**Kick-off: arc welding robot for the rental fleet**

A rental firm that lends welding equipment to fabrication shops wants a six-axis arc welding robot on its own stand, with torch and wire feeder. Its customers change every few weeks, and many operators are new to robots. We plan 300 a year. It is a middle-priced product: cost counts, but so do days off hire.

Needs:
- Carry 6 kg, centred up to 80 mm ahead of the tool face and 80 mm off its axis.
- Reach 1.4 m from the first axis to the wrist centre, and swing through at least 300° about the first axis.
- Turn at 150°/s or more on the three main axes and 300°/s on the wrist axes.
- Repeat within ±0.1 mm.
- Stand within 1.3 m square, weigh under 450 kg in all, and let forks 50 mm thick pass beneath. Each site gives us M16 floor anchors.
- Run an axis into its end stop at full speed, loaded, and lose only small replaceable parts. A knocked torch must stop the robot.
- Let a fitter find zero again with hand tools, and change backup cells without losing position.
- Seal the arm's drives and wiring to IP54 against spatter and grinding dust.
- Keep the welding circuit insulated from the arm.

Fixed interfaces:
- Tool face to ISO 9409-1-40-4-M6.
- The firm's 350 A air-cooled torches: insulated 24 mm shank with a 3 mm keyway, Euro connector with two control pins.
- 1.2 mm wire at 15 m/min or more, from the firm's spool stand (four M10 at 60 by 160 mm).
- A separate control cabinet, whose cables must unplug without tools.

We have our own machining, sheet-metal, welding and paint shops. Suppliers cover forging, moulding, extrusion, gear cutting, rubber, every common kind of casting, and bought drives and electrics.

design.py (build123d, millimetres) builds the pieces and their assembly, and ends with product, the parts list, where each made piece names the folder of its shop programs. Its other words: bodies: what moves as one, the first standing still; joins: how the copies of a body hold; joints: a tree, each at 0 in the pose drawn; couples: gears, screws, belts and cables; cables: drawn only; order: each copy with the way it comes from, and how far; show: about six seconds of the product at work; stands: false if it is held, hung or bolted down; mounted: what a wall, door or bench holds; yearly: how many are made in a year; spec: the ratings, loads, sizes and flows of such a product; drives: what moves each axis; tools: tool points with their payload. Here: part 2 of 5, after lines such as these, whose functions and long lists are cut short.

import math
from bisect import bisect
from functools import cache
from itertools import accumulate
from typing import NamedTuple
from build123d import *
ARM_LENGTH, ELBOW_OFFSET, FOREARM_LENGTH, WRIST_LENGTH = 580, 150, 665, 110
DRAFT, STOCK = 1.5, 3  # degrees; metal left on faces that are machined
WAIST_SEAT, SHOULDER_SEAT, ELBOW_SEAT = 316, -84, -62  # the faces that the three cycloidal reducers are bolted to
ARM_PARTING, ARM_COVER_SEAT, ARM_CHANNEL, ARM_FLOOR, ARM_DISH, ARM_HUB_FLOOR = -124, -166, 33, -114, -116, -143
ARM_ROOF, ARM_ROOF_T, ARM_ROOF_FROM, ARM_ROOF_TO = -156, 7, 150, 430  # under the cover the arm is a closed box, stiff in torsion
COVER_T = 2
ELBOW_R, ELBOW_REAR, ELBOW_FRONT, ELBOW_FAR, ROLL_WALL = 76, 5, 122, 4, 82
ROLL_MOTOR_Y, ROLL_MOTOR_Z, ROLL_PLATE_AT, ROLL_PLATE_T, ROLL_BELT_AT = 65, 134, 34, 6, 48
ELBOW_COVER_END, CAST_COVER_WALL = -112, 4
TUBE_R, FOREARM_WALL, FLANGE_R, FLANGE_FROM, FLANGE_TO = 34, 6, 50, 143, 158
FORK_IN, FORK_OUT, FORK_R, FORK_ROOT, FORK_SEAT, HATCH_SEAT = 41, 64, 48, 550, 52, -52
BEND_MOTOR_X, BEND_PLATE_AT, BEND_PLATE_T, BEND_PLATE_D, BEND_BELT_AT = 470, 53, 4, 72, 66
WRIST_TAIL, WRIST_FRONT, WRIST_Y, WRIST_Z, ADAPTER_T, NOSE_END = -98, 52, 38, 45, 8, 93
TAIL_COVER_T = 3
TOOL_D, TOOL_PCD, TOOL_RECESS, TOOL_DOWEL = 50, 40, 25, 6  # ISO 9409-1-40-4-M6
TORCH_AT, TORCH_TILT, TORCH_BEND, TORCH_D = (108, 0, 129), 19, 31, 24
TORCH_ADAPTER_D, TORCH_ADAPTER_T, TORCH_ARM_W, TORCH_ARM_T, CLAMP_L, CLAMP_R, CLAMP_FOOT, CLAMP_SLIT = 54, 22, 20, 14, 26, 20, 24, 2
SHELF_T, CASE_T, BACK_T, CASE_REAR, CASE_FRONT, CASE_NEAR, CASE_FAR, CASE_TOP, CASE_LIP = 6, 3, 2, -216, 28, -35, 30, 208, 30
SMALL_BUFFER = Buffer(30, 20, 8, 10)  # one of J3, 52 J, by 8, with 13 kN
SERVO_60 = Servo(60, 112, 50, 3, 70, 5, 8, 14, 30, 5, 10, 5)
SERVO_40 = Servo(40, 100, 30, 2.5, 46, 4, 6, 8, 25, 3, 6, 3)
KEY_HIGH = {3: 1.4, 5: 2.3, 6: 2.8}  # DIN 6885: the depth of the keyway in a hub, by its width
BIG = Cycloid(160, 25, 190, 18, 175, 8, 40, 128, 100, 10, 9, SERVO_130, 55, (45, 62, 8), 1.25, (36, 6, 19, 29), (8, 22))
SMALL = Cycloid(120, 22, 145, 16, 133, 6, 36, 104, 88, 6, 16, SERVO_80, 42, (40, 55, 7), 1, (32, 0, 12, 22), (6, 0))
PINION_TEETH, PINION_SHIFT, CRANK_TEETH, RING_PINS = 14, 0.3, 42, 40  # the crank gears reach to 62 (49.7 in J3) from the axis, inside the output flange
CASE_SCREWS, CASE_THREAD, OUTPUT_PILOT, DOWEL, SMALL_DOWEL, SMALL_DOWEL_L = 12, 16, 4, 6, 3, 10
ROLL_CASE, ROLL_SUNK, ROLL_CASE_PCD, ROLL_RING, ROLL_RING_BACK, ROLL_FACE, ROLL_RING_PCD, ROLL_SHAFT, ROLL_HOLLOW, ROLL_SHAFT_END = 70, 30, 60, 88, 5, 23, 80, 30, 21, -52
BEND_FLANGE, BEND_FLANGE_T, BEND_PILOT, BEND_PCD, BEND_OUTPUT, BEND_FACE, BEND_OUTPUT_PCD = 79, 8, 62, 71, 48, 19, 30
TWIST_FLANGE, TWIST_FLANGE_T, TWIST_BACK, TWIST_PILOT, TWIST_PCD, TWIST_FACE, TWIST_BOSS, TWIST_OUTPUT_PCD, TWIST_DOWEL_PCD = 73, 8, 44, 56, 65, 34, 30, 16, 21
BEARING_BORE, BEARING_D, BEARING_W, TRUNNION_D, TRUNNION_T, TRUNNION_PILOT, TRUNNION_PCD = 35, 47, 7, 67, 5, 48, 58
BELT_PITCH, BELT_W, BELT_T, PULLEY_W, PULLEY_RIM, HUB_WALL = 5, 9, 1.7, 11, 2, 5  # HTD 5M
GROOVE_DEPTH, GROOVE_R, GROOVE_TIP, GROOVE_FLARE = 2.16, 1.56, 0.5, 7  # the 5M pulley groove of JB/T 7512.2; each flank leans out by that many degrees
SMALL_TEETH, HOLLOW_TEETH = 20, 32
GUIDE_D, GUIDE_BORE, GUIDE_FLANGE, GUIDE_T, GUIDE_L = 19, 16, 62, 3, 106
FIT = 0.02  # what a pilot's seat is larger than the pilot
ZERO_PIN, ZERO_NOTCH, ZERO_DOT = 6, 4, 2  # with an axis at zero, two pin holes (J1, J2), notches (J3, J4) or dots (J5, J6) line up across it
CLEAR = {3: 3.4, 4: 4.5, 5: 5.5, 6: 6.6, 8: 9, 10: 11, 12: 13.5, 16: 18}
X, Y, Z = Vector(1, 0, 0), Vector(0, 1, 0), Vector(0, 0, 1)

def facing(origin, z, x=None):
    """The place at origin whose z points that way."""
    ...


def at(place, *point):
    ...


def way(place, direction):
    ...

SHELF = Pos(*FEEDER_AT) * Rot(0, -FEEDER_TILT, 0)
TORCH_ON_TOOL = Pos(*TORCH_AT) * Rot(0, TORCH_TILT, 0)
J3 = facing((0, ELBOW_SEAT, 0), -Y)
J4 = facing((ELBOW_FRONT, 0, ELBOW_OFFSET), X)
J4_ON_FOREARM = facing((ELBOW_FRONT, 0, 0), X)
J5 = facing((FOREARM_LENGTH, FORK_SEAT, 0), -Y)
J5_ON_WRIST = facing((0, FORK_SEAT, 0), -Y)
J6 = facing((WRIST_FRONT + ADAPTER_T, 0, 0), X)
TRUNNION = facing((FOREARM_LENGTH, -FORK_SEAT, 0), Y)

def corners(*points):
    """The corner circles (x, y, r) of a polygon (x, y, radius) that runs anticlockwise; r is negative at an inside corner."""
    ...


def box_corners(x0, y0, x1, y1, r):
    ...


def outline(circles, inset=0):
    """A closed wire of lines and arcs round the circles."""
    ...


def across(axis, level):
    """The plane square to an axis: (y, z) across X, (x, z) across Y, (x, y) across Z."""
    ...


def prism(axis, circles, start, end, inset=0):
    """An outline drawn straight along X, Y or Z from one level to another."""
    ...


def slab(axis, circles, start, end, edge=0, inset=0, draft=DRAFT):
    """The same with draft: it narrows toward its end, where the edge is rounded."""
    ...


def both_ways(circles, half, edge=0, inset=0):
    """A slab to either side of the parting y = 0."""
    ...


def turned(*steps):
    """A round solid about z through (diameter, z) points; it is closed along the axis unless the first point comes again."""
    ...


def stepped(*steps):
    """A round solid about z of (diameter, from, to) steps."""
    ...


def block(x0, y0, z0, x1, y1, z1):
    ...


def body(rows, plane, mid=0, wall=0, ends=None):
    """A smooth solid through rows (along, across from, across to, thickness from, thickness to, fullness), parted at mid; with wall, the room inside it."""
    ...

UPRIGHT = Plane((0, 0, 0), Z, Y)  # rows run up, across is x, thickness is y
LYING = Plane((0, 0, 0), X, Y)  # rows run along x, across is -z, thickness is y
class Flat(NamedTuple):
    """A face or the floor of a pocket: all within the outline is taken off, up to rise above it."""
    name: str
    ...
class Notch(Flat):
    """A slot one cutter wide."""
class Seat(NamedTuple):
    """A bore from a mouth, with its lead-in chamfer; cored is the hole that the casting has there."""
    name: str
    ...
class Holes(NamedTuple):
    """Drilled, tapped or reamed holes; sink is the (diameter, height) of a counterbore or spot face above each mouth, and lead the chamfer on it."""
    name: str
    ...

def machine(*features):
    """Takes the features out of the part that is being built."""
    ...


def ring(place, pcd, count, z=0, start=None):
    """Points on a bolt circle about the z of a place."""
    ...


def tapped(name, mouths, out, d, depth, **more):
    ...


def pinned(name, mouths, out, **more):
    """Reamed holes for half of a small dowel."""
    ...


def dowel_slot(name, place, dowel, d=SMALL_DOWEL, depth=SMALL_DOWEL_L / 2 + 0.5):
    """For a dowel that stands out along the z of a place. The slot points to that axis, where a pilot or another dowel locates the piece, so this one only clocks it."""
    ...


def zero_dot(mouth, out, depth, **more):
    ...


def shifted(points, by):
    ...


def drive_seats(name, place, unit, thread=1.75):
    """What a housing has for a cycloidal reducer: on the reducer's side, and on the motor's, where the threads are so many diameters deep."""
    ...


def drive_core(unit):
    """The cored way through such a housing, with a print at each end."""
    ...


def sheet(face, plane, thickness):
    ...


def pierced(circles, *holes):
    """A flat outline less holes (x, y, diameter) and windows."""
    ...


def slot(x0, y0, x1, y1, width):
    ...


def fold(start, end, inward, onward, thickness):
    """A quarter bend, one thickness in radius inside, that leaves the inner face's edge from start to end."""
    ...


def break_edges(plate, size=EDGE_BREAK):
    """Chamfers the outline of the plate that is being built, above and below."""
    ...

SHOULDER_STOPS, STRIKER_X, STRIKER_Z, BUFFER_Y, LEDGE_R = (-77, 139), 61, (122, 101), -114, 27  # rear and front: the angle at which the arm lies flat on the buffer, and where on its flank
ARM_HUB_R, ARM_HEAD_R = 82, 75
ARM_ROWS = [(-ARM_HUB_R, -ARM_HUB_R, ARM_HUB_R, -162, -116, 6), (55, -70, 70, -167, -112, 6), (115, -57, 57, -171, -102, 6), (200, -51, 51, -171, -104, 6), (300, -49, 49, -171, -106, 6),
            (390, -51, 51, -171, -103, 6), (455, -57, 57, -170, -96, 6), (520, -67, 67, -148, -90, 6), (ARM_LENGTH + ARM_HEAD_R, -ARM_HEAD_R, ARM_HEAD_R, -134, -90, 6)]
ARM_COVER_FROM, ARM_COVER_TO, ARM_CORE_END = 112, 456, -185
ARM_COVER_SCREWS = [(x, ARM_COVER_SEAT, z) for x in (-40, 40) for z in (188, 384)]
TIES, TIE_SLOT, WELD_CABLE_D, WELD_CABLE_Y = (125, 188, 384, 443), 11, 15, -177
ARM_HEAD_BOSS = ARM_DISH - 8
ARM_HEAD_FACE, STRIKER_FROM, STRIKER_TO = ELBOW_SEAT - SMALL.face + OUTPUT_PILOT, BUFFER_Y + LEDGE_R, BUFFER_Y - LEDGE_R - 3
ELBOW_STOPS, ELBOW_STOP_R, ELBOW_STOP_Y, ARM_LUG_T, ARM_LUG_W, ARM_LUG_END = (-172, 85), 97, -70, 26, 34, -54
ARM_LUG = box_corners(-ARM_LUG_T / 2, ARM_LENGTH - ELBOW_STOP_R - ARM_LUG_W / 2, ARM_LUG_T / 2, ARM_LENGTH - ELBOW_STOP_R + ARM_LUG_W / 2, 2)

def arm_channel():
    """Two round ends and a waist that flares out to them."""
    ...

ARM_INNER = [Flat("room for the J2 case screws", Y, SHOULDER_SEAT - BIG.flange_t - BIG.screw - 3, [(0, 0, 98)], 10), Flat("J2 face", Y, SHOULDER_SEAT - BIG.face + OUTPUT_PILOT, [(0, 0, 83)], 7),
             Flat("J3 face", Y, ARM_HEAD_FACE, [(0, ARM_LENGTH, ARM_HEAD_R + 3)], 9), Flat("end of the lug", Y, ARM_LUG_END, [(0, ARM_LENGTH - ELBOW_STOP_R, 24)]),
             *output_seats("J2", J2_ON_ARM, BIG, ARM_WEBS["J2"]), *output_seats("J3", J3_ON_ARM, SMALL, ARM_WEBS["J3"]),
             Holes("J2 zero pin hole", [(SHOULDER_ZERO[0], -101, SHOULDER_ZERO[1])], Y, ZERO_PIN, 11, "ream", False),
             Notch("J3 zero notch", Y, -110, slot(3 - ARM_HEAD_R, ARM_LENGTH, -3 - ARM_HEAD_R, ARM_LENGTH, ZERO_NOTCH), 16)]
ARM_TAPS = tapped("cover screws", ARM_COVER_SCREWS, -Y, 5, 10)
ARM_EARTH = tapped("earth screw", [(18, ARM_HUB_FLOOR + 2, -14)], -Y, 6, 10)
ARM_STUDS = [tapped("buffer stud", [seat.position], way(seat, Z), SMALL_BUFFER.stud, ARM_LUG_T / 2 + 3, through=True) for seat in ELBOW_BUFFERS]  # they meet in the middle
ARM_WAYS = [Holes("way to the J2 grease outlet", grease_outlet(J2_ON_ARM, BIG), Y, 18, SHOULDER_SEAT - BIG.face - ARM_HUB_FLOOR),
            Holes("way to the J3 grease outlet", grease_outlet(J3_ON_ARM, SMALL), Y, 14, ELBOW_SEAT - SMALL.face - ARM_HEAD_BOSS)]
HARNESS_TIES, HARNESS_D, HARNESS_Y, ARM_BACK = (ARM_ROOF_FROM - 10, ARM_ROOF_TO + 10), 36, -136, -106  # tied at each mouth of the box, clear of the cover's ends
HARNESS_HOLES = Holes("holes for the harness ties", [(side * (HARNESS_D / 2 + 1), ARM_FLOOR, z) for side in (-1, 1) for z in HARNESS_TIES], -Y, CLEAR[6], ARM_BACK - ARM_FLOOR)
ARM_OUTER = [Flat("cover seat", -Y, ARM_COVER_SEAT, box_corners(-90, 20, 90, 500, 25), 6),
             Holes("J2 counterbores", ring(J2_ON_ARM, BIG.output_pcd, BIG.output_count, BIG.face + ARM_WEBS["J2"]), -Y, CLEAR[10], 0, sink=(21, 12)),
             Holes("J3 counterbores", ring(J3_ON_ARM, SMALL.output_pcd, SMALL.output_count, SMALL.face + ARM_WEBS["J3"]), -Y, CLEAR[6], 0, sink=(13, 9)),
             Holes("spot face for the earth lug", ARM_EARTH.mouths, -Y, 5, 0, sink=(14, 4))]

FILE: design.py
def striker(side, z):
    """A flat pad on the flank, as wide as the buffer that it meets, clear of the J2 reducer's screws."""
    edge = [(41, z - 48, 3), (STRIKER_X + 0.3, z - 48, 3), (STRIKER_X + 0.3, z + 30, 20), (47, z + 85, 3), (41, z + 85, 3)]
    edge = corners(*[(side * x, height, r) for x, height, r in edge][::side])
    run_out = prism(X, corners((STRIKER_FROM + 1, z + 22, 0), (STRIKER_FROM + 1, z + 90, 0), (STRIKER_FROM - 31, z + 90, 0)), -90, 90)
    return [slab(Y, edge, ARM_PARTING, STRIKER_TO, 2), slab(Y, edge, ARM_PARTING, STRIKER_FROM).cut(slab(Y, [(0, 0, 100)], STRIKER_FROM + 1, ARM_PARTING + 6), run_out)]


def stop_slab(circles, start, end, edge=0):
    """A drafted slab that has its outline where the elbow's buffers lie."""
    return slab(Y, circles, start, end, edge, -abs(ELBOW_STOP_Y - start) * math.tan(math.radians(DRAFT)))


@cache
def arm_skin():
    with BuildPart() as skin:
        add(body(ARM_ROWS, UPRIGHT, ARM_PARTING, ends=(ARM_HUB_R, ARM_HEAD_R)))
        add([half for side, z in zip((-1, 1), STRIKER_Z) for half in striker(side, z)])
        add([stop_slab(ARM_LUG, -100, ARM_LUG_END + STOCK), slab(Y, ARM_LUG, -102, ELBOW_STOP_Y - 15, inset=-16.4, draft=45)])
        add([slab(Y, slot(-HARNESS_D / 2 - 1, z, HARNESS_D / 2 + 1, z, 18), ARM_BACK + 16, ARM_BACK, draft=5) for z in HARNESS_TIES], mode=Mode.SUBTRACT)
    return skin.part


@cache
def arm_room():
    """The way for the harness: a tunnel, which opens to a dish at each end."""
    roof = ARM_ROOF - ARM_ROOF_T / 2
    with BuildPart() as room:
        add(slab(Y, arm_channel(), ARM_CORE_END, ARM_FLOOR, 5))
        add(prism(X, corners((ARM_HUB_FLOOR, -100, 0), (-90, -100, 0), (-90, 122, 0), (ARM_FLOOR + 1, 122, 0), (ARM_HUB_FLOOR, 58, 30)), -90, 90), mode=Mode.SUBTRACT)
        add(prism(X, slot(roof, ARM_ROOF_FROM + ARM_ROOF_T / 2, roof, ARM_ROOF_TO - ARM_ROOF_T / 2, ARM_ROOF_T), -90, 90), mode=Mode.SUBTRACT)
        add(slab(Y, [(0, ARM_LENGTH, 62), (0, ARM_LENGTH - 72, 22)], -100, ARM_DISH), mode=Mode.SUBTRACT)
        add(slab(Y, [(0, ARM_LENGTH - 72, 21)], ARM_DISH + 1, ARM_DISH - 3, draft=10).cut(slab(Y, [(0, ARM_LENGTH - 62, 26)], ARM_DISH - 4, ARM_DISH + 1, draft=10)), mode=Mode.SUBTRACT)
        add(slab(Y, [(0, ARM_LENGTH, 29)], ARM_DISH + 1, ARM_HEAD_BOSS, 4, draft=10), mode=Mode.SUBTRACT)
    return room.part


def make_lower_arm():
    with BuildPart() as arm:
        add(arm_skin())
        add(arm_room(), mode=Mode.SUBTRACT)
        machine(HARNESS_HOLES, *ARM_INNER, *ARM_OUTER, *ARM_WAYS, ARM_TAPS, *ARM_STUDS, ARM_EARTH)
    return arm.part


def arm_cover_edge():
    half = [(54, ARM_COVER_FROM, 6), (47, 220, 300), (47, 370, 300), (54, ARM_COVER_TO, 6)]
    return corners(*half, *[(-x, z, r) for x, z, r in half[::-1]])


def arm_cover_blank():
    ties = [slot(x, z - 3, x, z + 3, 3) for x in (-TIE_SLOT, TIE_SLOT) for z in TIES]
    return pierced(arm_cover_edge(), *[(x, z, CLEAR[5]) for x, _, z in ARM_COVER_SCREWS], *ties)


def make_arm_cover():
    with BuildPart() as cover:
        extrude(arm_cover_blank(), COVER_T)
        break_edges(cover)
    return cover.part


# ================================================================ elbow
ELBOW_ROWS = [(-30, -20, 58, -46, 5, 3.5), (10, -30, 88, -48, 5, 3.5), (62, 0, 116, -55, 8, 4), (105, 10, 120, -60, 44, 4), (150, 12, 120, -60, 56, 4), (200, 14, 120, -59, 46, 4), (245, 22, 120, -56, 34, 4)]
ELBOW_BOX, ELBOW_BOX_FAR = box_corners(ELBOW_REAR - STOCK - 3, 82, 76, 198, 16), 116
ELBOW_OPENING = box_corners(-40, 93, 107, 187, 26)
ELBOW_COVER_SCREWS = [(ELBOW_REAR, y, z) for y in (-40, 107) for z in (93, 187)]
ROLL_PLATE_SCREWS = [(ROLL_PLATE_AT, y, z) for y, z in ((48, 175), (80, 175), (22, 105))]
SHELF_SCREWS = [(x, y) for x in (-30, 12) for y in (-42, 14)]
GUARD_SCREWS = [(66, ELBOW_FAR, z) for z in (-4, 16)]
J3_FRONT, J3_BACK = drive_seats("J3", J3, SMALL, thread=2)
SIDE_PAD, SIDE_PAD_Z, ELBOW_LUG_END = (30, 48, 88, 106), 155, ELBOW_STOP_Y - 16
J3_PLUGS = tapped("J3 grease inlet", ring(J3, 98, 1, -SMALL.motor_at, 90), Y, 6, SMALL.motor_at - SMALL.pilot_l, through=True)
TOOLING_HOLES = Holes("tooling holes", ring(J3, SMALL.pcd, 4, STOCK, 0)[2:], -Y, CLEAR[6], ELBOW_FAR + 2 * STOCK - ELBOW_SEAT)
ELBOW_NEAR = [Flat("J3 seat face", -Y, ELBOW_SEAT, [(0, 0, ELBOW_R + 4)], 4, cored=SMALL.pilot - 2 * STOCK), *J3_FRONT, Flat("side pad", -Y, ELBOW_SEAT, box_corners(0, 128, 140, 182, 25), 4),
              tapped("side pad holes", [(x, ELBOW_SEAT, SIDE_PAD_Z) for x in SIDE_PAD], -Y, 8, 10), Notch("J3 zero notch", -Y, ELBOW_SEAT + 6, slot(1 - ELBOW_R, 0, -5 - ELBOW_R, 0, ZERO_NOTCH), 6)]
ELBOW_FAR_SIDE = [Flat("guard seat", Y, ELBOW_FAR, box_corners(45, -26, 110, 38, 10), 5), tapped("guard screws", GUARD_SCREWS, Y, 5, 10),
                  Seat("J3 motor well", Vector(0, ELBOW_FAR + 3, 0), Y, 112, ELBOW_FAR + 3 - ELBOW_SEAT - SMALL.motor_at, SMALL.seal[1] - 14, 0, 4), *J3_BACK]
ELBOW_NOSE = [Flat("J4 face", X, ELBOW_FRONT, [(0, ELBOW_OFFSET, 52)], 5), Seat("J4 reducer seat H7", at(J4, 0, 0, 0), X, ROLL_CASE + FIT, ROLL_SUNK, 44),
              Holes("J4 case screws", ring(J4, ROLL_CASE_PCD, 8, -ROLL_SUNK), X, CLEAR[4], ELBOW_FRONT - ROLL_SUNK - ROLL_WALL),
              Notch("J4 zero notch", X, ELBOW_FRONT - 4, slot(0, ELBOW_OFFSET + 46, 0, ELBOW_OFFSET + 51, ZERO_NOTCH), 4)]
ELBOW_BACK = [Flat("cover seat", -X, ELBOW_REAR, box_corners(-75, 79, 140, 220, 10), 7), Flat("under the J4 screw heads", -X, ROLL_WALL, [(0, ELBOW_OFFSET, 35)], 4),
              tapped("motor plate screws", ROLL_PLATE_SCREWS, -X, 5, 10, sink=(20, 4)), tapped("cover screws", ELBOW_COVER_SCREWS, -X, 4, 9)]
ELBOW_TOP = [Flat("feeder pad", Z, 0, box_corners(-80, -85, 85, 70, 25), 6, SHELF), tapped("feeder screws", [at(SHELF, x, y, 0) for x, y in SHELF_SCREWS], way(SHELF, Z), 6, 12)]


def elbow_lugs():
    """The two ends of an arc that lies between the places where the lower arm's buffers come to rest."""
    reach, top, foot = ARM_LUG_T / 2 + SMALL_BUFFER.h, ELBOW_SEAT - ELBOW_LUG_END, (2 * ELBOW_R - 6, ELBOW_SEAT)
    inner, outer = 2 * ELBOW_STOP_R - ARM_LUG_W + 2, 2 * ELBOW_STOP_R + ARM_LUG_W
    up, down = [[at(Rot(0, -angle, 0), side * reach, 0, -r) for r in (50, 180)] for angle, side in zip(ELBOW_STOPS, (-1, 1))]
    wedge = stop_slab(corners(*[(p.X, p.Z, 3) for p in (*down, *up[::-1])]), 0, ELBOW_SEAT - top - 1)
    arc = J3 * turned(foot, (outer + 4, ELBOW_SEAT), (outer, top - 10), (outer - 20, top), (inner + 2, top), (inner, STOCK - 0.5), (foot[0], STOCK - 0.5), foot)
    saddle = Rot(0, -sum(ELBOW_STOPS) / 2, 0) * prism(Z, corners((-36, -90, 0), (36, -90, 0), (6, -44, 0), (-6, -44, 0)), 40, 180)
    return (wedge & arc).cut(saddle)


@cache
def elbow_skin():
    roof = SHELF * prism(X, corners((-90, STOCK - 1.2, 0), (0, STOCK + 1.2, 0), (90, STOCK - 1.2, 0), (90, 90, 0), (-90, 90, 0)), -120, 120)
    with BuildPart() as skin:
        add(body(ELBOW_ROWS, UPRIGHT))
        add(roof, mode=Mode.SUBTRACT)
        add([slab(Y, [(0, 0, ELBOW_R + 1.5)], 0, ELBOW_SEAT - STOCK), slab(Y, [(0, 0, ELBOW_R + 1.5)], 0, ELBOW_FAR + STOCK, 3)])
        add([slab(Y, ELBOW_BOX, 0, ELBOW_BOX_FAR, 10), slab(Y, ELBOW_BOX, 0, -49, 10)])
        add(slab(Y, slot(SIDE_PAD[0], SIDE_PAD_Z, SIDE_PAD[-1], SIDE_PAD_Z, 26), -30, ELBOW_SEAT - STOCK, draft=3))
        add(elbow_lugs())
        add(J4 * turned((96, -40), (96, STOCK - 1), (92, STOCK), (0, STOCK + 1.2)))
    return skin.part


@cache
def elbow_room():
    """The room for the J4 belt and motor, with three bosses for the motor plate, and the way to the reducer."""
    with BuildPart() as room:
        add(prism(X, ELBOW_OPENING, -35, 67))
        add([prism(X, slot(y, z, y, z + math.copysign(20, z - 140), 16), ROLL_PLATE_AT + 2, 70) for _, y, z in ROLL_PLATE_SCREWS], mode=Mode.SUBTRACT)
        add([prism(X, [(y, z, 7.5)], ROLL_PLATE_AT - STOCK, 60) for _, y, z in ROLL_PLATE_SCREWS], mode=Mode.SUBTRACT)
        add(J4 * stepped((72, -60, ROLL_WALL - STOCK - ELBOW_FRONT), (44, ROLL_WALL - STOCK - ELBOW_FRONT, STOCK - ROLL_SUNK), (ROLL_CASE - 2 * STOCK, STOCK - ROLL_SUNK, 35)))
    return room.part


@cache
def elbow_drive_core():
    well = -SMALL.motor_at - STOCK
    return (J3 * drive_core(SMALL)).fuse(J3 * stepped((112 - 2 * STOCK, ELBOW_SEAT - 32, well)))


def make_elbow_housing():
    with BuildPart() as elbow:
        add(elbow_skin())
        add([elbow_room(), elbow_drive_core()], mode=Mode.SUBTRACT)
        machine(TOOLING_HOLES, *ELBOW_NEAR, *ELBOW_FAR_SIDE, J3_PLUGS, *ELBOW_NOSE, *ELBOW_BACK, *ELBOW_TOP)
    return elbow.part


ELBOW_COVER_RIM, ELBOW_GLAND = 7, (85, 137)
CONNECTOR_SEAT, CONNECTOR_FLANGE, CONNECTOR_PITCH, CONNECTOR_T, CONNECTOR_D = ELBOW_COVER_END - 2, 44, 34, 3, 32
CONNECTOR_SCREWS = [(y * CONNECTOR_PITCH / 2, z * CONNECTOR_PITCH / 2) for y in (-1, 1) for z in (-1, 1)]
# The harness comes along the cover's end, where a pipe clamp DIN 3015-1 of size 5 takes its pull; behind that it branches
GRIP_Y, GRIP_L, GRIP_W, GRIP_H, GRIP_PITCH, GRIP_PLATE = 42, 71, 30, 58, 52, 3
HARNESS_GRIP = Vector(CONNECTOR_SEAT - GRIP_H / 2, GRIP_Y, ELBOW_GLAND[1])
GRIP_TAPS = tapped("clamp screws", [(CONNECTOR_SEAT, GRIP_Y, HARNESS_GRIP.Z + side * GRIP_PITCH / 2) for side in (-1, 1)], -X, 6, 9, through=True)
ELBOW_COVER_ROOT = corners((-46, 116, 30), (-12, 87, 30), (113, 87, 32), (113, 193, 32), (-46, 193, 32))
ELBOW_COVER_TIP = corners((4, 110, 14), (20, 94, 14), (110, 94, 24), (110, 179, 22), (4, 179, 16))
ELBOW_COVER_INSIDE = [Flat("joint face", X, ELBOW_REAR, box_corners(-80, 55, 145, 225, 25), 4), Holes("screws", ELBOW_COVER_SCREWS, X, CLEAR[4], ELBOW_COVER_RIM - 1)]
ELBOW_COVER_OUTSIDE = [Holes("spot faces", shifted(ELBOW_COVER_SCREWS, -X * (ELBOW_COVER_RIM - 1)), -X, CLEAR[4], 0, sink=(8, 3)),
                       Flat("seats of clamp and connector", -X, CONNECTOR_SEAT, box_corners(10, 85, 125, 190, 25), STOCK), Seat("connector hole", Vector(CONNECTOR_SEAT, *ELBOW_GLAND), -X, CONNECTOR_D + 0.4, 10, 0, 0.5), GRIP_TAPS,
                       tapped("connector screws", [(CONNECTOR_SEAT, ELBOW_GLAND[0] + y, ELBOW_GLAND[1] + z) for y, z in CONNECTOR_SCREWS], -X, 4, 9, through=True)]


def elbow_cover_cup(start, end, inset):
    return Solid.make_loft([across(X, start) * outline(ELBOW_COVER_ROOT, inset), across(X, end) * outline(ELBOW_COVER_TIP, inset)], ruled=True)


def elbow_cover_skin():
    with BuildPart() as skin:
        add(elbow_cover_cup(ELBOW_REAR - 1, ELBOW_COVER_END, 0))
        fillet(skin.edges().group_by(Axis.X)[0], 5)
        add(slab(X, box_corners(-48, 85, 115, 195, 8), ELBOW_REAR + 2, ELBOW_REAR - ELBOW_COVER_RIM))
        add(Pos(0, *ELBOW_GLAND) * slab(X, box_corners(-23, -23, 23, 23, 6), ELBOW_COVER_END + 4, CONNECTOR_SEAT - 2))
        add(Pos(0, GRIP_Y, HARNESS_GRIP.Z) * slab(X, box_corners(-GRIP_W / 2, -GRIP_L / 2, GRIP_W / 2, GRIP_L / 2, 4), ELBOW_COVER_END + 4, CONNECTOR_SEAT - 2, inset=-1))
    return skin.part


def elbow_cover_room():
    return elbow_cover_cup(ELBOW_REAR + 2, ELBOW_COVER_END + 7, CAST_COVER_WALL + 0.5)


def make_elbow_cover():
    with BuildPart() as cover:
        add(elbow_cover_skin())
        add(elbow_cover_room(), mode=Mode.SUBTRACT)
        machine(*ELBOW_COVER_INSIDE, *ELBOW_COVER_OUTSIDE)
    return cover.part


def motor_taps(motor, centre, thickness, count):
    return tapped("motor screws", ring(Pos(*centre, 0), motor.pcd, count, thickness, 45), Z, motor.screw, thickness, through=True)


ROLL_PLATE_TAPS = motor_taps(SERVO_60, (ROLL_MOTOR_Y, ROLL_MOTOR_Z), ROLL_PLATE_T, 4)


def roll_plate_blank():  # the slots set the belt's tension
    edge = corners((13, 96, 7), (94, 96, 14), (99, 112, 10), (99, 168, 10), (88, 184, 6), (38, 184, 6), (33, 160, 10), (33, 122, 8), (13, 114, 6))
    return pierced(edge, (ROLL_MOTOR_Y, ROLL_MOTOR_Z, SERVO_60.pilot + 0.3), *[slot(y - 1.5, z, y + 1.5, z, CLEAR[5]) for _, y, z in ROLL_PLATE_SCREWS])


def make_roll_motor_plate():
    with BuildPart() as plate:
        extrude(roll_plate_blank(), ROLL_PLATE_T)
        machine(ROLL_PLATE_TAPS)
    return plate.part


GUARD_T, GUARD_X, GUARD_NEAR, GUARD_FAR, GUARD_TOP, GUARD_STEP, GUARD_BOTTOM, GUARD_TAB = 4, 90, -49, 62, 26, -14, -170, 58


def guard_edge(tab_end):
    """The guard's face in y and z; its tab ends at tab_end."""
    relief = ELBOW_FAR + 2 * GUARD_T + 3
    return corners((GUARD_NEAR, GUARD_BOTTOM, 8), (GUARD_FAR, GUARD_BOTTOM, 8), (GUARD_FAR, GUARD_TOP, 8), (tab_end, GUARD_TOP, 0), (tab_end, GUARD_STEP, 0),
                   (relief, GUARD_STEP, 1), (relief, GUARD_STEP - 4, 1), (GUARD_NEAR, GUARD_STEP - 4, 5))


def make_spatter_guard():
    root, inner = ELBOW_FAR + 2 * GUARD_T, GUARD_X - GUARD_T
    tab = pierced(box_corners(GUARD_TAB, GUARD_STEP, inner - GUARD_T, GUARD_TOP, 0), *[(x, z, CLEAR[5]) for x, _, z in GUARD_SCREWS])
    with BuildPart() as guard:
        add(sheet(pierced(guard_edge(root)), across(X, inner), GUARD_T))
        add(fold((inner, root, GUARD_STEP), (inner, root, GUARD_TOP), -X, -Y, GUARD_T))
        add(sheet(tab, across(Y, ELBOW_FAR + GUARD_T), GUARD_T))
    return guard.part


# ================================================================ forearm
FOREARM_ROWS = [(FLANGE_FROM + 4, -TUBE_R, TUBE_R, -TUBE_R, TUBE_R, 2), (318, -TUBE_R, TUBE_R, -TUBE_R, TUBE_R, 2), (365, -42, 42, -41, 41, 2.6), (425, -53, 53, -48, 48, 3.4),
                (515, -54, 54, -50, 50, 3.8), (FORK_ROOT + 12, -36, 36, -49, 49, 3.8)]
FORK_WAIST = 36
BELT_SIDE = [(FOREARM_LENGTH, 0, FORK_R), (585, FORK_WAIST + 150, -150), (BEND_MOTOR_X, 0, FORK_R), (585, -FORK_WAIST - 150, -150)]
LEAD_SIDE = [(FOREARM_LENGTH, 0, FORK_R), (595, FORK_WAIST + 120, -120), (516, 37, 10), (516, -37, 10), (595, -FORK_WAIST - 120, -120)]
HATCH_SIDE = [(493, 25, 10), (372, 0, 32), (493, -25, 10)]
BELT_COVER_SCREWS = [(x, FORK_OUT, z) for x, z in ((BEND_MOTOR_X - 43, 0), (520, -35), (520, 35), (615, -32), (615, 32), (FOREARM_LENGTH + 43, 0))]
LEAD_COVER_SCREWS = [(x, -FORK_OUT, z) for x, z in ((518, -35), (518, 35), (615, -31), (615, 31), (FOREARM_LENGTH + 41, 0))]
HATCH_SCREWS = [(x, HATCH_SEAT, z) for x, z in ((348, 0), (420, -27), (420, 27), (494, -28), (494, 28))]
BEND_PLATE_SCREWS = [(BEND_MOTOR_X, BEND_PLATE_AT, z) for z in (-29, 29)]
LEAD_HOLE = 526
FOREARM_BACK = [Flat("J4 face", -X, FLANGE_FROM, [(0, 0, FLANGE_R + 8)], 5), Seat("J4 output seat H7", Vector(FLANGE_FROM, 0, 0), -X, ROLL_RING + FIT, ELBOW_FRONT + ROLL_FACE - FLANGE_FROM, 2 * (TUBE_R - FOREARM_WALL) - 2, 0.5),
                tapped("J4 output screws", ring(J4_ON_FOREARM, ROLL_RING_PCD, 8, ROLL_FACE), -X, 4, FLANGE_TO + 1 - ELBOW_FRONT - ROLL_FACE, through=True),
                dowel_slot("J4", J4_ON_FOREARM, (ROLL_RING_PCD / 2, 0, ROLL_FACE)), Notch("J4 zero notch", -X, FLANGE_FROM + 5, slot(0, FLANGE_R - 3, 0, FLANGE_R + 3, ZERO_NOTCH), 5)]
FORK_ZERO = zero_dot((FOREARM_LENGTH, FORK_IN + 4, FORK_R + 1), Z, 2.5)
FOREARM_FAR = [Flat("belt cover seat", Y, FORK_OUT, box_corners(400, -70, 735, 70, 25), 4),
               Seat("J5 reducer well", Vector(FOREARM_LENGTH, FORK_OUT, 0), Y, BEND_FLANGE + 1, FORK_OUT - FORK_SEAT, BEND_PILOT - 2 * STOCK, 0),
               Seat("J5 reducer seat H7", at(J5, 0, 0, 0), Y, BEND_PILOT + FIT, FORK_SEAT - FORK_IN + 1, BEND_PILOT - 2 * STOCK, 0.5),
               tapped("J5 case screws", ring(J5, BEND_PCD, 6), Y, 4, FORK_SEAT - FORK_IN, through=True),
               Seat("J5 motor well", Vector(BEND_MOTOR_X, FORK_OUT, 0), Y, BEND_PLATE_D + 4, FORK_OUT - BEND_PLATE_AT, 40, 0),
               tapped("motor plate screws", BEND_PLATE_SCREWS, Y, 4, 7), tapped("belt cover screws", BELT_COVER_SCREWS, Y, 3, 7)]
FOREARM_NEAR = [Flat("lead cover seat", -Y, -FORK_OUT, box_corners(480, -70, 735, 70, 25), 4), Flat("hatch seat", -Y, HATCH_SEAT, box_corners(325, -50, 505, 50, 10), 4),
                Seat("trunnion well", Vector(FOREARM_LENGTH, -FORK_OUT, 0), -Y, TRUNNION_D + 1, FORK_OUT - FORK_SEAT, TRUNNION_PILOT - 2 * STOCK, 0),
                Seat("trunnion seat H7", at(TRUNNION, 0, 0, 0), -Y, TRUNNION_PILOT, FORK_SEAT - FORK_IN + 1, TRUNNION_PILOT - 2 * STOCK, 0.5),
                Flat("lead channel", -Y, -FORK_SEAT, slot(LEAD_HOLE, 0, FOREARM_LENGTH - 25, 0, 28), FORK_OUT - FORK_SEAT),
                Holes("lead way", [(LEAD_HOLE, -FORK_SEAT, 0)], -Y, 22, 12),
                tapped("trunnion screws", ring(TRUNNION, TRUNNION_PCD, 4), -Y, 4, FORK_SEAT - FORK_IN, through=True),
                tapped("cover screws", LEAD_COVER_SCREWS, -Y, 3, 7), tapped("hatch screws", HATCH_SCREWS, -Y, 3, 6)]

@cache
def forearm_skin():
    with BuildPart() as skin:
        add(body(FOREARM_ROWS, LYING))
        add([slab(Y, BELT_SIDE, 0, FORK_OUT + STOCK, inset=-1.7), slab(Y, LEAD_SIDE, 0, -FORK_OUT - STOCK, inset=-1.7), slab(Y, HATCH_SIDE, 0, HATCH_SEAT - STOCK, inset=-1.4)])
        add(facing((0, 0, 0), X) * turned((0, FLANGE_FROM - STOCK - 1.3), (2 * FLANGE_R, FLANGE_FROM - STOCK), (2 * FLANGE_R, FLANGE_TO), (2 * TUBE_R + 4, FLANGE_TO + 1), (2 * TUBE_R - 4, FLANGE_TO + 10)))
        add(both_ways(box_corners(FLANGE_FROM + 7, FLANGE_R - 5, FLANGE_TO - 0.5, FLANGE_R + 9, 2), 6))  # the tab over the zero notch
    return skin.part


@cache
def forearm_room():
    """The bore of the tube, the room for the J5 motor, and the windows to it."""
    rows = [(FLANGE_FROM - 40, *FOREARM_ROWS[0][1:]), *FOREARM_ROWS[1:-1], (FORK_ROOT - 8, -44, 44, -49, 49, 3.8)]
    with BuildPart() as room:
        add(body(rows, LYING, wall=FOREARM_WALL))
        add([prism(Y, box_corners(BEND_MOTOR_X - 45, -36, BEND_MOTOR_X + 60, 36, 12), 40, 60), prism(Y, box_corners(380, -34, 545, 34, 12), -60, -42)], mode=Mode.SUBTRACT)
        add(prism(Y, box_corners(BEND_MOTOR_X - 29, -22, BEND_MOTOR_X + 23, 22, 5), 0, 95))
        add(prism(Y, box_corners(385, -21, 492, 21, 10), -85, 0))
    return room.part


@cache
def fork_room():
    """The gap of the fork and the holes through its cheeks."""
    with BuildPart() as room:
        add(prism(Z, box_corners(FORK_ROOT, -FORK_IN, FOREARM_LENGTH + 80, FORK_IN, 6), -75, 75))
        add(facing((FOREARM_LENGTH, 0, 0), Y) * stepped((TRUNNION_PILOT - 2 * STOCK, -90, 0), (BEND_PILOT - 2 * STOCK, 0, 90)))
    return room.part


def make_forearm():
    with BuildPart() as forearm:
        add(forearm_skin())
        add([forearm_room(), fork_room()], mode=Mode.SUBTRACT)
        machine(*FOREARM_BACK, *FOREARM_FAR, *FOREARM_NEAR, FORK_ZERO)
    return forearm.part


class Cover(NamedTuple):
    """A cast side cover: its outline, the face that it lies on, its depth (negative toward -y), its screws, how much metal lies under their heads, its round bosses, and the flutes that open a counterbore to the side."""
    circles: list
    seat: float
    depth: float
    screws: list
    grip: float
    bosses: tuple = ()
    flutes: tuple = ()

    @property
    def out(self):
        return Y * math.copysign(1, self.depth)

    def inside(self):
        xs = [x + side * r for x, _, r in self.circles if r > 0 for side in (-1, 1)]
        return [Flat("joint face", -self.out, self.seat, box_corners(min(xs) - 20, -70, max(xs) + 20, 70, 25), 3), Holes("screws", self.screws, -self.out, CLEAR[3], self.grip)]

    def outside(self):
        rise = abs(self.depth) - self.grip + 1
        return [Holes("counterbores", shifted(self.screws, self.out * self.grip), self.out, CLEAR[3], 0, sink=(6.5, rise)),
                *[Notch("flute for a screw head", self.out, self.seat + self.out.Y * self.grip, flute, rise) for flute in self.flutes]]

    def skin(self):
        side, top = self.out.Y, self.seat + self.depth
        with BuildPart() as skin:
            add(slab(Y, self.circles, self.seat - 2 * side, top, 5, draft=2))
            for boss in self.bosses:
                add(slab(Y, [boss], top - side, top + 1.5 * side, draft=45))
        return skin.part

    def room(self):
        side = self.out.Y
        rim, top = self.seat - 2 * side, self.seat + self.depth
        return slab(Y, self.circles, rim, top - CAST_COVER_WALL * side, 2, CAST_COVER_WALL, 2).cut(*[slab(Y, [(x, z, 7)], top, rim - side, draft=2) for x, _, z in self.screws])


BELT_COVER_FLUTES = [slot(x, z, x + side * 10, z, 6) for side, (x, _, z) in ((-1, BELT_COVER_SCREWS[0]), (1, BELT_COVER_SCREWS[-1]))]  # the end screws lie close to the cast skin
BELT_COVER = Cover(BELT_SIDE, FORK_OUT, 26, BELT_COVER_SCREWS, 14, flutes=BELT_COVER_FLUTES)  # on the far side
LEAD_COVER = Cover(LEAD_SIDE, -FORK_OUT, -15, LEAD_COVER_SCREWS, 6, ((FOREARM_LENGTH, 0, 34),))
HATCH_COVER = Cover(HATCH_SIDE, HATCH_SEAT, -22, HATCH_SCREWS, 15)


def make_side_cover(cover):
    with BuildPart() as part:
        add(cover.skin())
        add(cover.room(), mode=Mode.SUBTRACT)
        machine(*cover.inside(), *cover.outside())
    return part.part


def make_belt_cover():
    return make_side_cover(BELT_COVER)


def make_lead_cover():
    return make_side_cover(LEAD_COVER)


def make_motor_hatch():
    return make_side_cover(HATCH_COVER)


BEND_PLATE_TAPS = motor_taps(SERVO_40, (0, 0), BEND_PLATE_T, 2)


def bend_plate_blank():
    return pierced([(0, 0, BEND_PLATE_D / 2)], (0, 0, SERVO_40.pilot + 0.3), *[slot(-1.5, z, 1.5, z, CLEAR[4]) for _, _, z in BEND_PLATE_SCREWS])


def make_bend_motor_plate():
    with BuildPart() as plate:
        extrude(bend_plate_blank(), BEND_PLATE_T)
        machine(BEND_PLATE_TAPS)
    return plate.part


# ================================================================ wrist
WRIST_ROWS = [(WRIST_TAIL - STOCK, -43, 43, -36, 36, 6), (-40, -44, 44, -37, 37, 6), (0, -WRIST_Z, WRIST_Z, -WRIST_Y, WRIST_Y, 6), (WRIST_FRONT + STOCK, -WRIST_Z, WRIST_Z, -WRIST_Y - 0.5, WRIST_Y + 0.5, 5)]
WRIST_WEB, WRIST_OUTPUT, BEARING_FACE = 7, FORK_SEAT - BEND_FACE, -WRIST_Y - 1
TAIL_SCREWS = [(WRIST_TAIL, y, z) for y in (-27, 27) for z in (-34, 34)]
WRIST_FAR = [Flat("J5 face", Y, WRIST_Y - 1, [(0, 0, 30)], 5), Seat("J5 output seat H7", Vector(0, WRIST_Y - 1, 0), Y, BEND_OUTPUT + FIT, WRIST_Y - 1 - WRIST_OUTPUT, 0, 0.5),
             Holes("J5 output screws", ring(J5_ON_WRIST, BEND_OUTPUT_PCD, 6, BEND_FACE), Y, CLEAR[4], WRIST_WEB), pinned("J5 dowel", ring(J5_ON_WRIST, BEND_OUTPUT_PCD, 1, BEND_FACE, 0), Y)._replace(depth=WRIST_WEB, through=True)]
WRIST_NEAR = [Flat("bearing face", -Y, BEARING_FACE, [(0, 0, 31)], 4), Seat("bearing seat K7", Vector(0, BEARING_FACE, 0), -Y, BEARING_D - 0.01, BEARING_W, BEARING_D - 4, 0.5),
              Flat("under the screw heads", -Y, WRIST_OUTPUT - WRIST_WEB, [(0, 0, 20)], 4)]
WRIST_NOSE = [Flat("front face", X, WRIST_FRONT, box_corners(-60, -66, 60, 66, 25), 6), Seat("adapter seat H7", Vector(WRIST_FRONT, 0, 0), X, TWIST_PILOT, 14, TWIST_PILOT - 2 * STOCK, 0.5),
              tapped("J6 case screws", ring(J6, TWIST_PCD, 8, -ADAPTER_T), X, 3, 10)]
WRIST_BACK = [Flat("tail face", -X, WRIST_TAIL, box_corners(-60, -66, 60, 66, 25), 6), tapped("tail cover screws", TAIL_SCREWS, -X, 3, 7)]
WRIST_ZERO = zero_dot((0, 24, WRIST_Z), Z, 3)


@cache
def wrist_skin():
    return body(WRIST_ROWS, LYING).fuse(slab(Y, [(0, 0, 29.5)], 3 - WRIST_Y, BEARING_FACE - STOCK))


@cache
def wrist_room():
    with BuildPart() as room:
        add(prism(X, box_corners(-29.5, -36, 29.5, 36, 20), WRIST_TAIL - 30, WRIST_FRONT - 13))
        add(slab(Y, [(0, 0, 22)], 40, WRIST_OUTPUT - WRIST_WEB - 2, draft=4), mode=Mode.SUBTRACT)
        add([prism(X, [(0, 0, TWIST_PILOT / 2 - STOCK)], 30, WRIST_FRONT + 30), prism(Y, [(0, 0, BEARING_D / 2 - 2)], -60, 0)])
    return room.part


def make_wrist_body():
    with BuildPart() as wrist:
        add(wrist_skin())
        add(wrist_room(), mode=Mode.SUBTRACT)
        machine(*WRIST_FAR, *WRIST_NEAR, *WRIST_NOSE, *WRIST_BACK, WRIST_ZERO)
    return wrist.part


def tail_cover_blank():
    return pierced(box_corners(-34, -41, 34, 41, 10), *[(y, z, CLEAR[3]) for _, y, z in TAIL_SCREWS])


def make_tail_cover():
    with BuildPart() as cover:
        extrude(tail_cover_blank(), TAIL_COVER_T)
    return cover.part


# ================================================================ turned pieces: outside and bore as (diameter, z) from the front end back
class Round(NamedTuple):
    outside: list
    bore: list

    def half(self):
        return Face(Wire.make_polygon([(d / 2, 0, z) for d, z in self.outside + self.bore[::-1]]))


def make_round(profile, *features):
    with BuildPart() as part:
        revolve(profile.half(), Axis.Z)
        machine(*features)
    return part.part


ORIGIN = Pos()
NOSE_D, NOSE_L, NOSE_GRIP = 76, NOSE_END - WRIST_FRONT - ADAPTER_T - TWIST_FLANGE_T, 6
NOSE = Round([(60, NOSE_L), (NOSE_D, 5), (NOSE_D, 0)], [(TWIST_PILOT + 0.1, NOSE_L), (TWIST_PILOT + 0.1, 0.5), (TWIST_PILOT + 1.1, 0)])
NOSE_HOLES = Holes("case screws", ring(ORIGIN, TWIST_PCD, 8, NOSE_GRIP), Z, CLEAR[3], NOSE_GRIP)
NOSE_ZERO = zero_dot((0, 32, NOSE_L - 4), Y, 1.5, jig=True)
NOSE_FLUTES = [Flat("flute for a screw head", Z, NOSE_GRIP, slot(TWIST_PCD / 2, 0, NOSE_D / 2 + 3, 0, 6), NOSE_L - NOSE_GRIP, Rot(0, 0, 45 * (k + 0.5))) for k in range(8)]
ADAPTER_RECESS, ADAPTER_THREAD = 2.5, 7  # for the reducer's pilot, and for the motor's screws, which end blind behind it
ADAPTER = Round([(NOSE_D - 1, 0), (NOSE_D, -0.5), (NOSE_D, -ADAPTER_T), (TWIST_PILOT - FIT, -ADAPTER_T), (TWIST_PILOT - FIT, -ADAPTER_T - 3.5), (TWIST_PILOT - 1, -ADAPTER_T - 4)],
                [(TWIST_BACK + 1, 0), (TWIST_BACK + FIT, -0.5), (TWIST_BACK + FIT, -ADAPTER_RECESS), (SERVO_40.pilot + FIT, -ADAPTER_RECESS), (SERVO_40.pilot + FIT, -ADAPTER_T - 4)])
ADAPTER_HOLES = [Holes("case screws", ring(ORIGIN, TWIST_PCD, 8, -ADAPTER_T), -Z, CLEAR[3], ADAPTER_T), tapped("motor screws", ring(ORIGIN, SERVO_40.pcd, 2, -ADAPTER_T - 4, 45), -Z, 4, ADAPTER_THREAD)]
TOOL_L = WRIST_LENGTH - WRIST_FRONT - ADAPTER_T - TWIST_FACE
TOOL_FLANGE = Round([(TOOL_D - 1, 0), (TOOL_D - FIT, -0.5), (TOOL_D - FIT, -TOOL_L)],
                    [(TOOL_RECESS + 1, 0), (TOOL_RECESS, -0.5), (TOOL_RECESS, -9), (8, -9), (8, 2 - TOOL_L), (TWIST_BOSS + FIT, 2 - TOOL_L), (TWIST_BOSS + FIT, -TOOL_L)])
TOOL_HOLES = [tapped("tool screws", ring(ORIGIN, TOOL_PCD, 4), Z, 6, TOOL_L, through=True), Holes("tool dowel H7", ring(ORIGIN, TOOL_PCD, 1, 0, 90), Z, TOOL_DOWEL, 7, "ream", False),
              Holes("output screws", ring(ORIGIN, TWIST_OUTPUT_PCD, 6, -9), Z, CLEAR[4], TOOL_L - 11)]
TOOL_SLOT = dowel_slot("J6", ORIGIN, (TWIST_DOWEL_PCD / 2, 0, 2 - TOOL_L), depth=TOOL_L - 11)
TOOL_ZERO = zero_dot((0, TOOL_D / 2, 3 - TOOL_L), Y, 1, jig=True)
TORCH_ADAPTER = Round([(TORCH_ADAPTER_D - 2, TORCH_ADAPTER_T), (TORCH_ADAPTER_D, TORCH_ADAPTER_T - 1), (TORCH_ADAPTER_D, 0), (TOOL_RECESS - FIT, 0), (TOOL_RECESS - FIT, -3.5), (TOOL_RECESS - 1, -4)], [(8, TORCH_ADAPTER_T), (8, -4)])
TORCH_FOOT_SCREWS, TORCH_FOOT_DOWELS = (-12, 12), [(6, -5), (-6, 5)]
TORCH_ADAPTER_HOLES = [Holes("tool screws", ring(ORIGIN, TOOL_PCD, 4, TORCH_ADAPTER_T - 7), Z, CLEAR[6], TORCH_ADAPTER_T - 7, sink=(11, 7)),
                       tapped("arm screws", [(0, y, TORCH_ADAPTER_T) for y in TORCH_FOOT_SCREWS], Z, 6, 12), pinned("arm dowels", [(x, y, TORCH_ADAPTER_T) for x, y in TORCH_FOOT_DOWELS], Z)]
TORCH_ADAPTER_SLOT = dowel_slot("tool", ORIGIN, (0, TOOL_PCD / 2, 0), TOOL_DOWEL, 9)
# The reducer locates the wrist along J5. The bearing opposite is pressed home by its outer ring; the trunnion slides into it, and retaining compound locks the inner ring where it stands.
TRUNNION_SHOULDER, TRUNNION_END, JOURNAL = FORK_SEAT - FORK_IN + 1, FORK_SEAT + BEARING_FACE + BEARING_W, BEARING_BORE - FIT
TRUNNION_ROUND = Round([(BEARING_BORE - 1, TRUNNION_END), (JOURNAL, TRUNNION_END - 0.5), (JOURNAL, TRUNNION_SHOULDER), (BEARING_BORE + 3, TRUNNION_SHOULDER), (BEARING_BORE + 3, FORK_SEAT - FORK_IN),
                        (TRUNNION_PILOT - 1, FORK_SEAT - FORK_IN), (TRUNNION_PILOT - FIT, FORK_SEAT - FORK_IN - 0.5), (TRUNNION_PILOT - FIT, 0), (TRUNNION_D, 0), (TRUNNION_D, -TRUNNION_T)],
                       [(30, TRUNNION_END), (28, TRUNNION_END - 1), (28, 4), (32, 0), (46, -TRUNNION_T)])
TRUNNION_HOLES = Holes("screws", ring(ORIGIN, TRUNNION_PCD, 4, -TRUNNION_T), -Z, CLEAR[4], TRUNNION_T)
GUIDE = Round([(GUIDE_D - 1, -GUIDE_L), (GUIDE_D, 0.5 - GUIDE_L), (GUIDE_D, -GUIDE_T), (GUIDE_FLANGE - 0.2, -GUIDE_T), (GUIDE_FLANGE - 0.2, 0)][::-1], [(GUIDE_BORE + 4, 0), (GUIDE_BORE, -2), (GUIDE_BORE, -GUIDE_L)])


def make_wrist_nose():
    return make_round(NOSE, *NOSE_FLUTES, NOSE_HOLES, NOSE_ZERO)


def make_twist_adapter():
    return make_round(ADAPTER, *ADAPTER_HOLES)


def make_tool_flange():
    return make_round(TOOL_FLANGE, *TOOL_HOLES, TOOL_SLOT, TOOL_ZERO)


def make_torch_adapter():
    return make_round(TORCH_ADAPTER, *TORCH_ADAPTER_HOLES, TORCH_ADAPTER_SLOT)


def make_trunnion():
    return make_round(TRUNNION_ROUND, TRUNNION_HOLES)


def make_guide_tube():
    return make_round(GUIDE)


def pulley_d(teeth):
    return round(teeth * BELT_PITCH / math.pi - 1.14, 2)


def pulley_outside(teeth):
    """Teeth from z = 0 to the width, one rim behind them."""
    d = pulley_d(teeth)
    return [(d, PULLEY_W), (d, 0), (d + 5, 0), (d + 5, -PULLEY_RIM)]


def motor_pulley(motor, teeth_from):
    """The teeth begin that far from the motor's flange; the hub reaches back to the shaft's shoulder."""
    bore, hub, end = motor.shaft, motor.shaft + 2 * HUB_WALL, motor.pilot_h - teeth_from
    return Round([*pulley_outside(SMALL_TEETH), (hub, -PULLEY_RIM), (hub, end)], [(bore, PULLEY_W), (bore, end + 0.5), (bore + 1, end)])


def groove(teeth):
    """The groove on +x, as the circles that the outline runs round: tip, bottom, tip."""
    flank = way(Rot(0, 0, GROOVE_FLARE), X)
    bottom = X * (pulley_d(teeth) / 2 - GROOVE_DEPTH + GROOVE_R)
    beside = bottom + Z.cross(flank) * (GROOVE_R + GROOVE_TIP)
    tip = beside + flank * (math.sqrt((pulley_d(teeth) / 2 - GROOVE_TIP) ** 2 - beside.cross(flank).length ** 2) - beside.dot(flank))
    return [(tip.X, -tip.Y, GROOVE_TIP), (bottom.X, 0, -GROOVE_R), (tip.X, tip.Y, GROOVE_TIP)]


def keyway(motor, start, end):
    return block(0, -motor.key / 2, start, motor.shaft / 2 + KEY_HIGH[motor.key], motor.key / 2, end)


ROLL_TEETH_AT, BEND_TEETH_AT = ROLL_BELT_AT - ROLL_PLATE_AT + ROLL_PLATE_T, BEND_BELT_AT + PULLEY_RIM - BEND_PLATE_AT
ROLL_PULLEY_ROUND, BEND_PULLEY_ROUND = motor_pulley(SERVO_60, ROLL_TEETH_AT), motor_pulley(SERVO_40, BEND_TEETH_AT)
INPUT_PULLEY_ROUND = Round(pulley_outside(SMALL_TEETH), [(SERVO_40.shaft + 1, PULLEY_W), (SERVO_40.shaft, PULLEY_W - 0.5), (SERVO_40.shaft, -PULLEY_RIM)])  # it goes on teeth first
HOLLOW_HUB = ELBOW_FRONT + ROLL_SHAFT_END - ROLL_BELT_AT - PULLEY_W  # from the teeth to the end of the reducer's shaft
HOLLOW_PULLEY = Round(pulley_outside(HOLLOW_TEETH) + [(38, -PULLEY_RIM), (38, -HOLLOW_HUB - 5)],
                      [(ROLL_HOLLOW, PULLEY_W), (ROLL_HOLLOW, -HOLLOW_HUB), (ROLL_SHAFT + FIT, -HOLLOW_HUB), (ROLL_SHAFT + FIT, -HOLLOW_HUB - 4.5), (ROLL_SHAFT + 1, -HOLLOW_HUB - 5)])
HOLLOW_PCD = (ROLL_SHAFT + ROLL_HOLLOW) / 2 + 0.5
HOLLOW_HOLES = Holes("shaft screws", ring(ORIGIN, HOLLOW_PCD, 4, PULLEY_W), Z, 3.2, PULLEY_W + HOLLOW_HUB)


def make_pulley(profile, teeth, *openings):
    edge = [(*tuple(at(Rot(0, 0, 360 * k / teeth), x, y, 0))[:2], r) for k in range(teeth) for x, y, r in groove(teeth)]
    with BuildPart() as pulley:
        revolve(profile.half(), Axis.Z)
        with BuildSketch():
            Circle(pulley_d(teeth))
            add(pierced(edge), mode=Mode.SUBTRACT)
        extrude(amount=PULLEY_W, mode=Mode.SUBTRACT)
        add(list(openings), mode=Mode.SUBTRACT)
    return pulley.part


def make_keyed_pulley(profile, motor):
    return make_pulley(profile, SMALL_TEETH, keyway(motor, profile.bore[-1][1], PULLEY_W))


def make_roll_pulley():
    return make_keyed_pulley(ROLL_PULLEY_ROUND, SERVO_60)


def make_bend_pulley():
    return make_keyed_pulley(BEND_PULLEY_ROUND, SERVO_40)


def make_input_pulley():  # the J5 reducer's shaft and key are those of its motor
    return make_keyed_pulley(INPUT_PULLEY_ROUND, SERVO_40)


def make_hollow_pulley():
    return make_pulley(HOLLOW_PULLEY, HOLLOW_TEETH, *HOLLOW_HOLES.solids())


def gear(module, teeth, backlash=0.0, grow=0.0, shift=0.0):
    """An involute outline, 20 degrees, with a tooth on +x."""
    pitch, angle = module * teeth / 2, math.radians(20)
    base, root, tip = pitch * math.cos(angle), pitch + (shift - 1.25) * module + grow, pitch + (shift + 1) * module + grow
    involute = lambda r: math.tan(a := math.acos(min(base / r, 1))) - a
    half = lambda r: ((math.pi / 2 + 2 * shift * math.tan(angle)) * module - backlash) / (2 * pitch) + involute(pitch) - involute(r)
    polar = lambda r, a: (r * math.cos(a), r * math.sin(a))
    radii, edges = (root, pitch + (shift - 0.25) * module, tip), []
    for k in range(teeth):
        a, step = 2 * math.pi * k / teeth, 2 * math.pi / teeth
        edges += [Edge.make_three_point_arc(*[polar(r, a - half(r)) for r in radii]), Edge.make_three_point_arc(polar(tip, a - half(tip)), polar(tip, a), polar(tip, a + half(tip))),
                  Edge.make_three_point_arc(*[polar(r, a + half(r)) for r in radii[::-1]]), Edge.make_three_point_arc(polar(root, a + half(root)), polar(root, a + step / 2), polar(root, a + step - half(root)))]
    return Face(Wire(edges))


BACKLASH = 0.1


def pinion_round(unit):
    """In the reducer's frame: teeth and a neck for the hob ahead of the motor's shaft, the hub over it, and the track that the lip seal runs on.
    The hub's end is coned at 45 degrees, clear of the hob. The bore is blind, with a relief in which keyway and grinding wheel run out."""
    (hub, hub_end, teeth_from, front), motor, track = unit.pinion, unit.motor, unit.seal[0]
    tip, neck = unit.module * (PINION_TEETH + 2 + 2 * PINION_SHIFT), unit.module * (PINION_TEETH - 2) - 1
    back, floor, track_to = motor.pilot_h - unit.motor_at, motor.shaft_l - unit.motor_at + 1, -unit.pilot_l
    relief, bore_to, relief_to = motor.shaft + 2 * KEY_HIGH[motor.key] + 0.9, back + int(1.5 * motor.shaft), floor - 2
    return Round([(tip, front), (tip, teeth_from), (neck, teeth_from), (neck, hub_end), (tip, hub_end), (hub, hub_end - (hub - tip) / 2),
                  (hub, track_to + 4), (track - 3, track_to + 4), (track, track_to), (track, back)],
                 [(CLEAR[motor.tap], front), (CLEAR[motor.tap], floor), (motor.shaft + 1, floor), (motor.shaft + 1, relief_to), (relief, relief_to),
                  (relief, bore_to), (motor.shaft, bore_to), (motor.shaft, back + 0.5), (motor.shaft + 1, back)])


def make_pinion(unit):
    profile, motor, (_, _, teeth_from, front) = pinion_round(unit), unit.motor, unit.pinion
    with BuildPart() as pinion:
        revolve(profile.half(), Axis.Z)
        with BuildSketch(Plane.XY.offset(teeth_from)):
            Circle(unit.seal[1])
            add(gear(unit.module, PINION_TEETH, BACKLASH, shift=PINION_SHIFT), mode=Mode.SUBTRACT)
        extrude(amount=front - teeth_from, mode=Mode.SUBTRACT)
        add(keyway(motor, -unit.motor_at, profile.bore[-3][1]), mode=Mode.SUBTRACT)
    return pinion.part


def make_big_pinion():
    return make_pinion(BIG)


def make_small_pinion():
    return make_pinion(SMALL)


# ================================================================ torch holder
def on_torch(x, z, r):
    point = at(TORCH_ON_TOOL, x, 0, z)
    return point.X, point.Z, r


TORCH_FOOT_TO, SKIM = TORCH_ADAPTER_T + TORCH_ARM_T, 1  # the cut outline leaves that much on both seats
TORCH_ARM = corners((TORCH_ADAPTER_T - SKIM, -22, 2), (TORCH_FOOT_TO, -22, 4), (TORCH_FOOT_TO, 24, 12), (46, 42, 12), (47, 88, 20), on_torch(-32, -CLAMP_FOOT - TORCH_ARM_T, 14),
                    on_torch(14, -CLAMP_FOOT - TORCH_ARM_T, 3), on_torch(14, SKIM - CLAMP_FOOT, 1), on_torch(-52, SKIM - CLAMP_FOOT, 10), (TORCH_ADAPTER_T - SKIM, 102, 10))
TORCH_ARM_SEATS = [Flat("foot seat", -X, TORCH_ADAPTER_T, box_corners(-26, -45, 26, 130, 25), SKIM), Flat("clamp seat", Z, -CLAMP_FOOT, box_corners(-80, -26, 40, 26, 25), SKIM, TORCH_ON_TOOL)]
CLAMP_SCREWS, CLAMP_DOWELS, SWITCH_SCREWS = (-6, 6), [(8.5, -6), (-8.5, 6)], (58, 90)


def hole_and_slot(name, first, second, out):
    """For two dowels that stand in a seat which looks that way: the first locates, the second clocks."""
    apart = second - first
    return [pinned(f"{name} dowel", [first], out), dowel_slot(name, facing(first, -out, apart), (apart.length, 0, 0))]


FOOT_LOCATORS = hole_and_slot("foot", *[Vector(TORCH_ADAPTER_T, y, z) for y, z in TORCH_FOOT_DOWELS], -X)
CLAMP_LOCATORS = hole_and_slot("clamp", *[at(TORCH_ON_TOOL, x, y, -CLAMP_FOOT) for x, y in CLAMP_DOWELS], way(TORCH_ON_TOOL, Z))
TORCH_ARM_HOLES = [Holes("foot screws", [(TORCH_ADAPTER_T, 0, z) for z in TORCH_FOOT_SCREWS], -X, CLEAR[6], TORCH_ARM_T), tapped("switch screws", [(TORCH_ADAPTER_T, 0, z) for z in SWITCH_SCREWS], -X, 3, 7),
                   Holes("clamp screws", [at(TORCH_ON_TOOL, x, 0, -CLAMP_FOOT) for x in CLAMP_SCREWS], way(TORCH_ON_TOOL, Z), CLEAR[5], TORCH_ARM_T)]
CLAMP_EAR, CLAMP_TOP = 11, 27
CLAMP_EDGE = [(CLAMP_EAR - 2, 2 - CLAMP_FOOT, 2), (0, 0, CLAMP_R), (CLAMP_EAR + 4.2, 19, -4.2), (CLAMP_EAR - 2, CLAMP_TOP - 2, 2),
              (2 - CLAMP_EAR, CLAMP_TOP - 2, 2), (-CLAMP_EAR - 4.2, 19, -4.2), (0, 0, CLAMP_R), (2 - CLAMP_EAR, 2 - CLAMP_FOOT, 2)]
CLAMP_PINCH, INDEX_PIN = 22, 2.5  # the pin stands that far into the bore, in a keyway of the torch
CLAMP_BORE = Seat("torch seat", Vector(CLAMP_L / 2, 0, 0), X, TORCH_D + FIT, CLAMP_L, 0, 0.5)
CLAMP_CUT = Flat("slit", Z, TORCH_D / 2 - 1, slot(-CLAMP_L, 0, CLAMP_L, 0, CLAMP_SLIT), CLAMP_TOP)
CLAMP_HOLES = [tapped("foot screws", [(x, 0, -CLAMP_FOOT) for x in CLAMP_SCREWS], -Z, 5, 7.5), tapped("pinch thread", [(0, CLAMP_EAR, CLAMP_PINCH)], Y, 4, CLAMP_EAR, through=True),
               Holes("pinch screw", [(0, -CLAMP_EAR, CLAMP_PINCH)], -Y, CLEAR[4], CLAMP_EAR), pinned("arm dowels", [(x, y, -CLAMP_FOOT) for x, y in CLAMP_DOWELS], -Z, jig=True),
               Holes("index pin", [(0, 0, -CLAMP_FOOT)], -Z, SMALL_DOWEL, CLAMP_FOOT - TORCH_D / 2 + 0.5, "ream")]


def make_torch_arm():
    with BuildPart() as arm:
        add(prism(Y, TORCH_ARM, -TORCH_ARM_W / 2, TORCH_ARM_W / 2))
        machine(*TORCH_ARM_SEATS, *FOOT_LOCATORS, *CLAMP_LOCATORS, *TORCH_ARM_HOLES)
    return arm.part


def make_torch_clamp():
    with BuildPart() as clamp:
        add(prism(X, CLAMP_EDGE, -CLAMP_L / 2, CLAMP_L / 2))
        machine(CLAMP_BORE, CLAMP_CUT, *CLAMP_HOLES)
    return clamp.part


# ================================================================ feeder shelf and case, in the feeder's frame
CASE_SCREWS_AT = [(x, CASE_NEAR + 19) for x in (-195, -140, -85)]
SHELF_TAPS = tapped("case screws", [(x, y, SHELF_T) for x, y in CASE_SCREWS_AT], Z, 5, SHELF_T, through=True)
VALVE_AT, VALVE_W, VALVE_H = (-30, -68), 26, 40
VALVE_SCREWS = [(VALVE_AT[0], VALVE_AT[1] + dy) for dy in (-14, 14)]
VALVE_TAPS = tapped("valve screws", [(x, y, SHELF_T) for x, y in VALVE_SCREWS], Z, 4, SHELF_T, through=True)
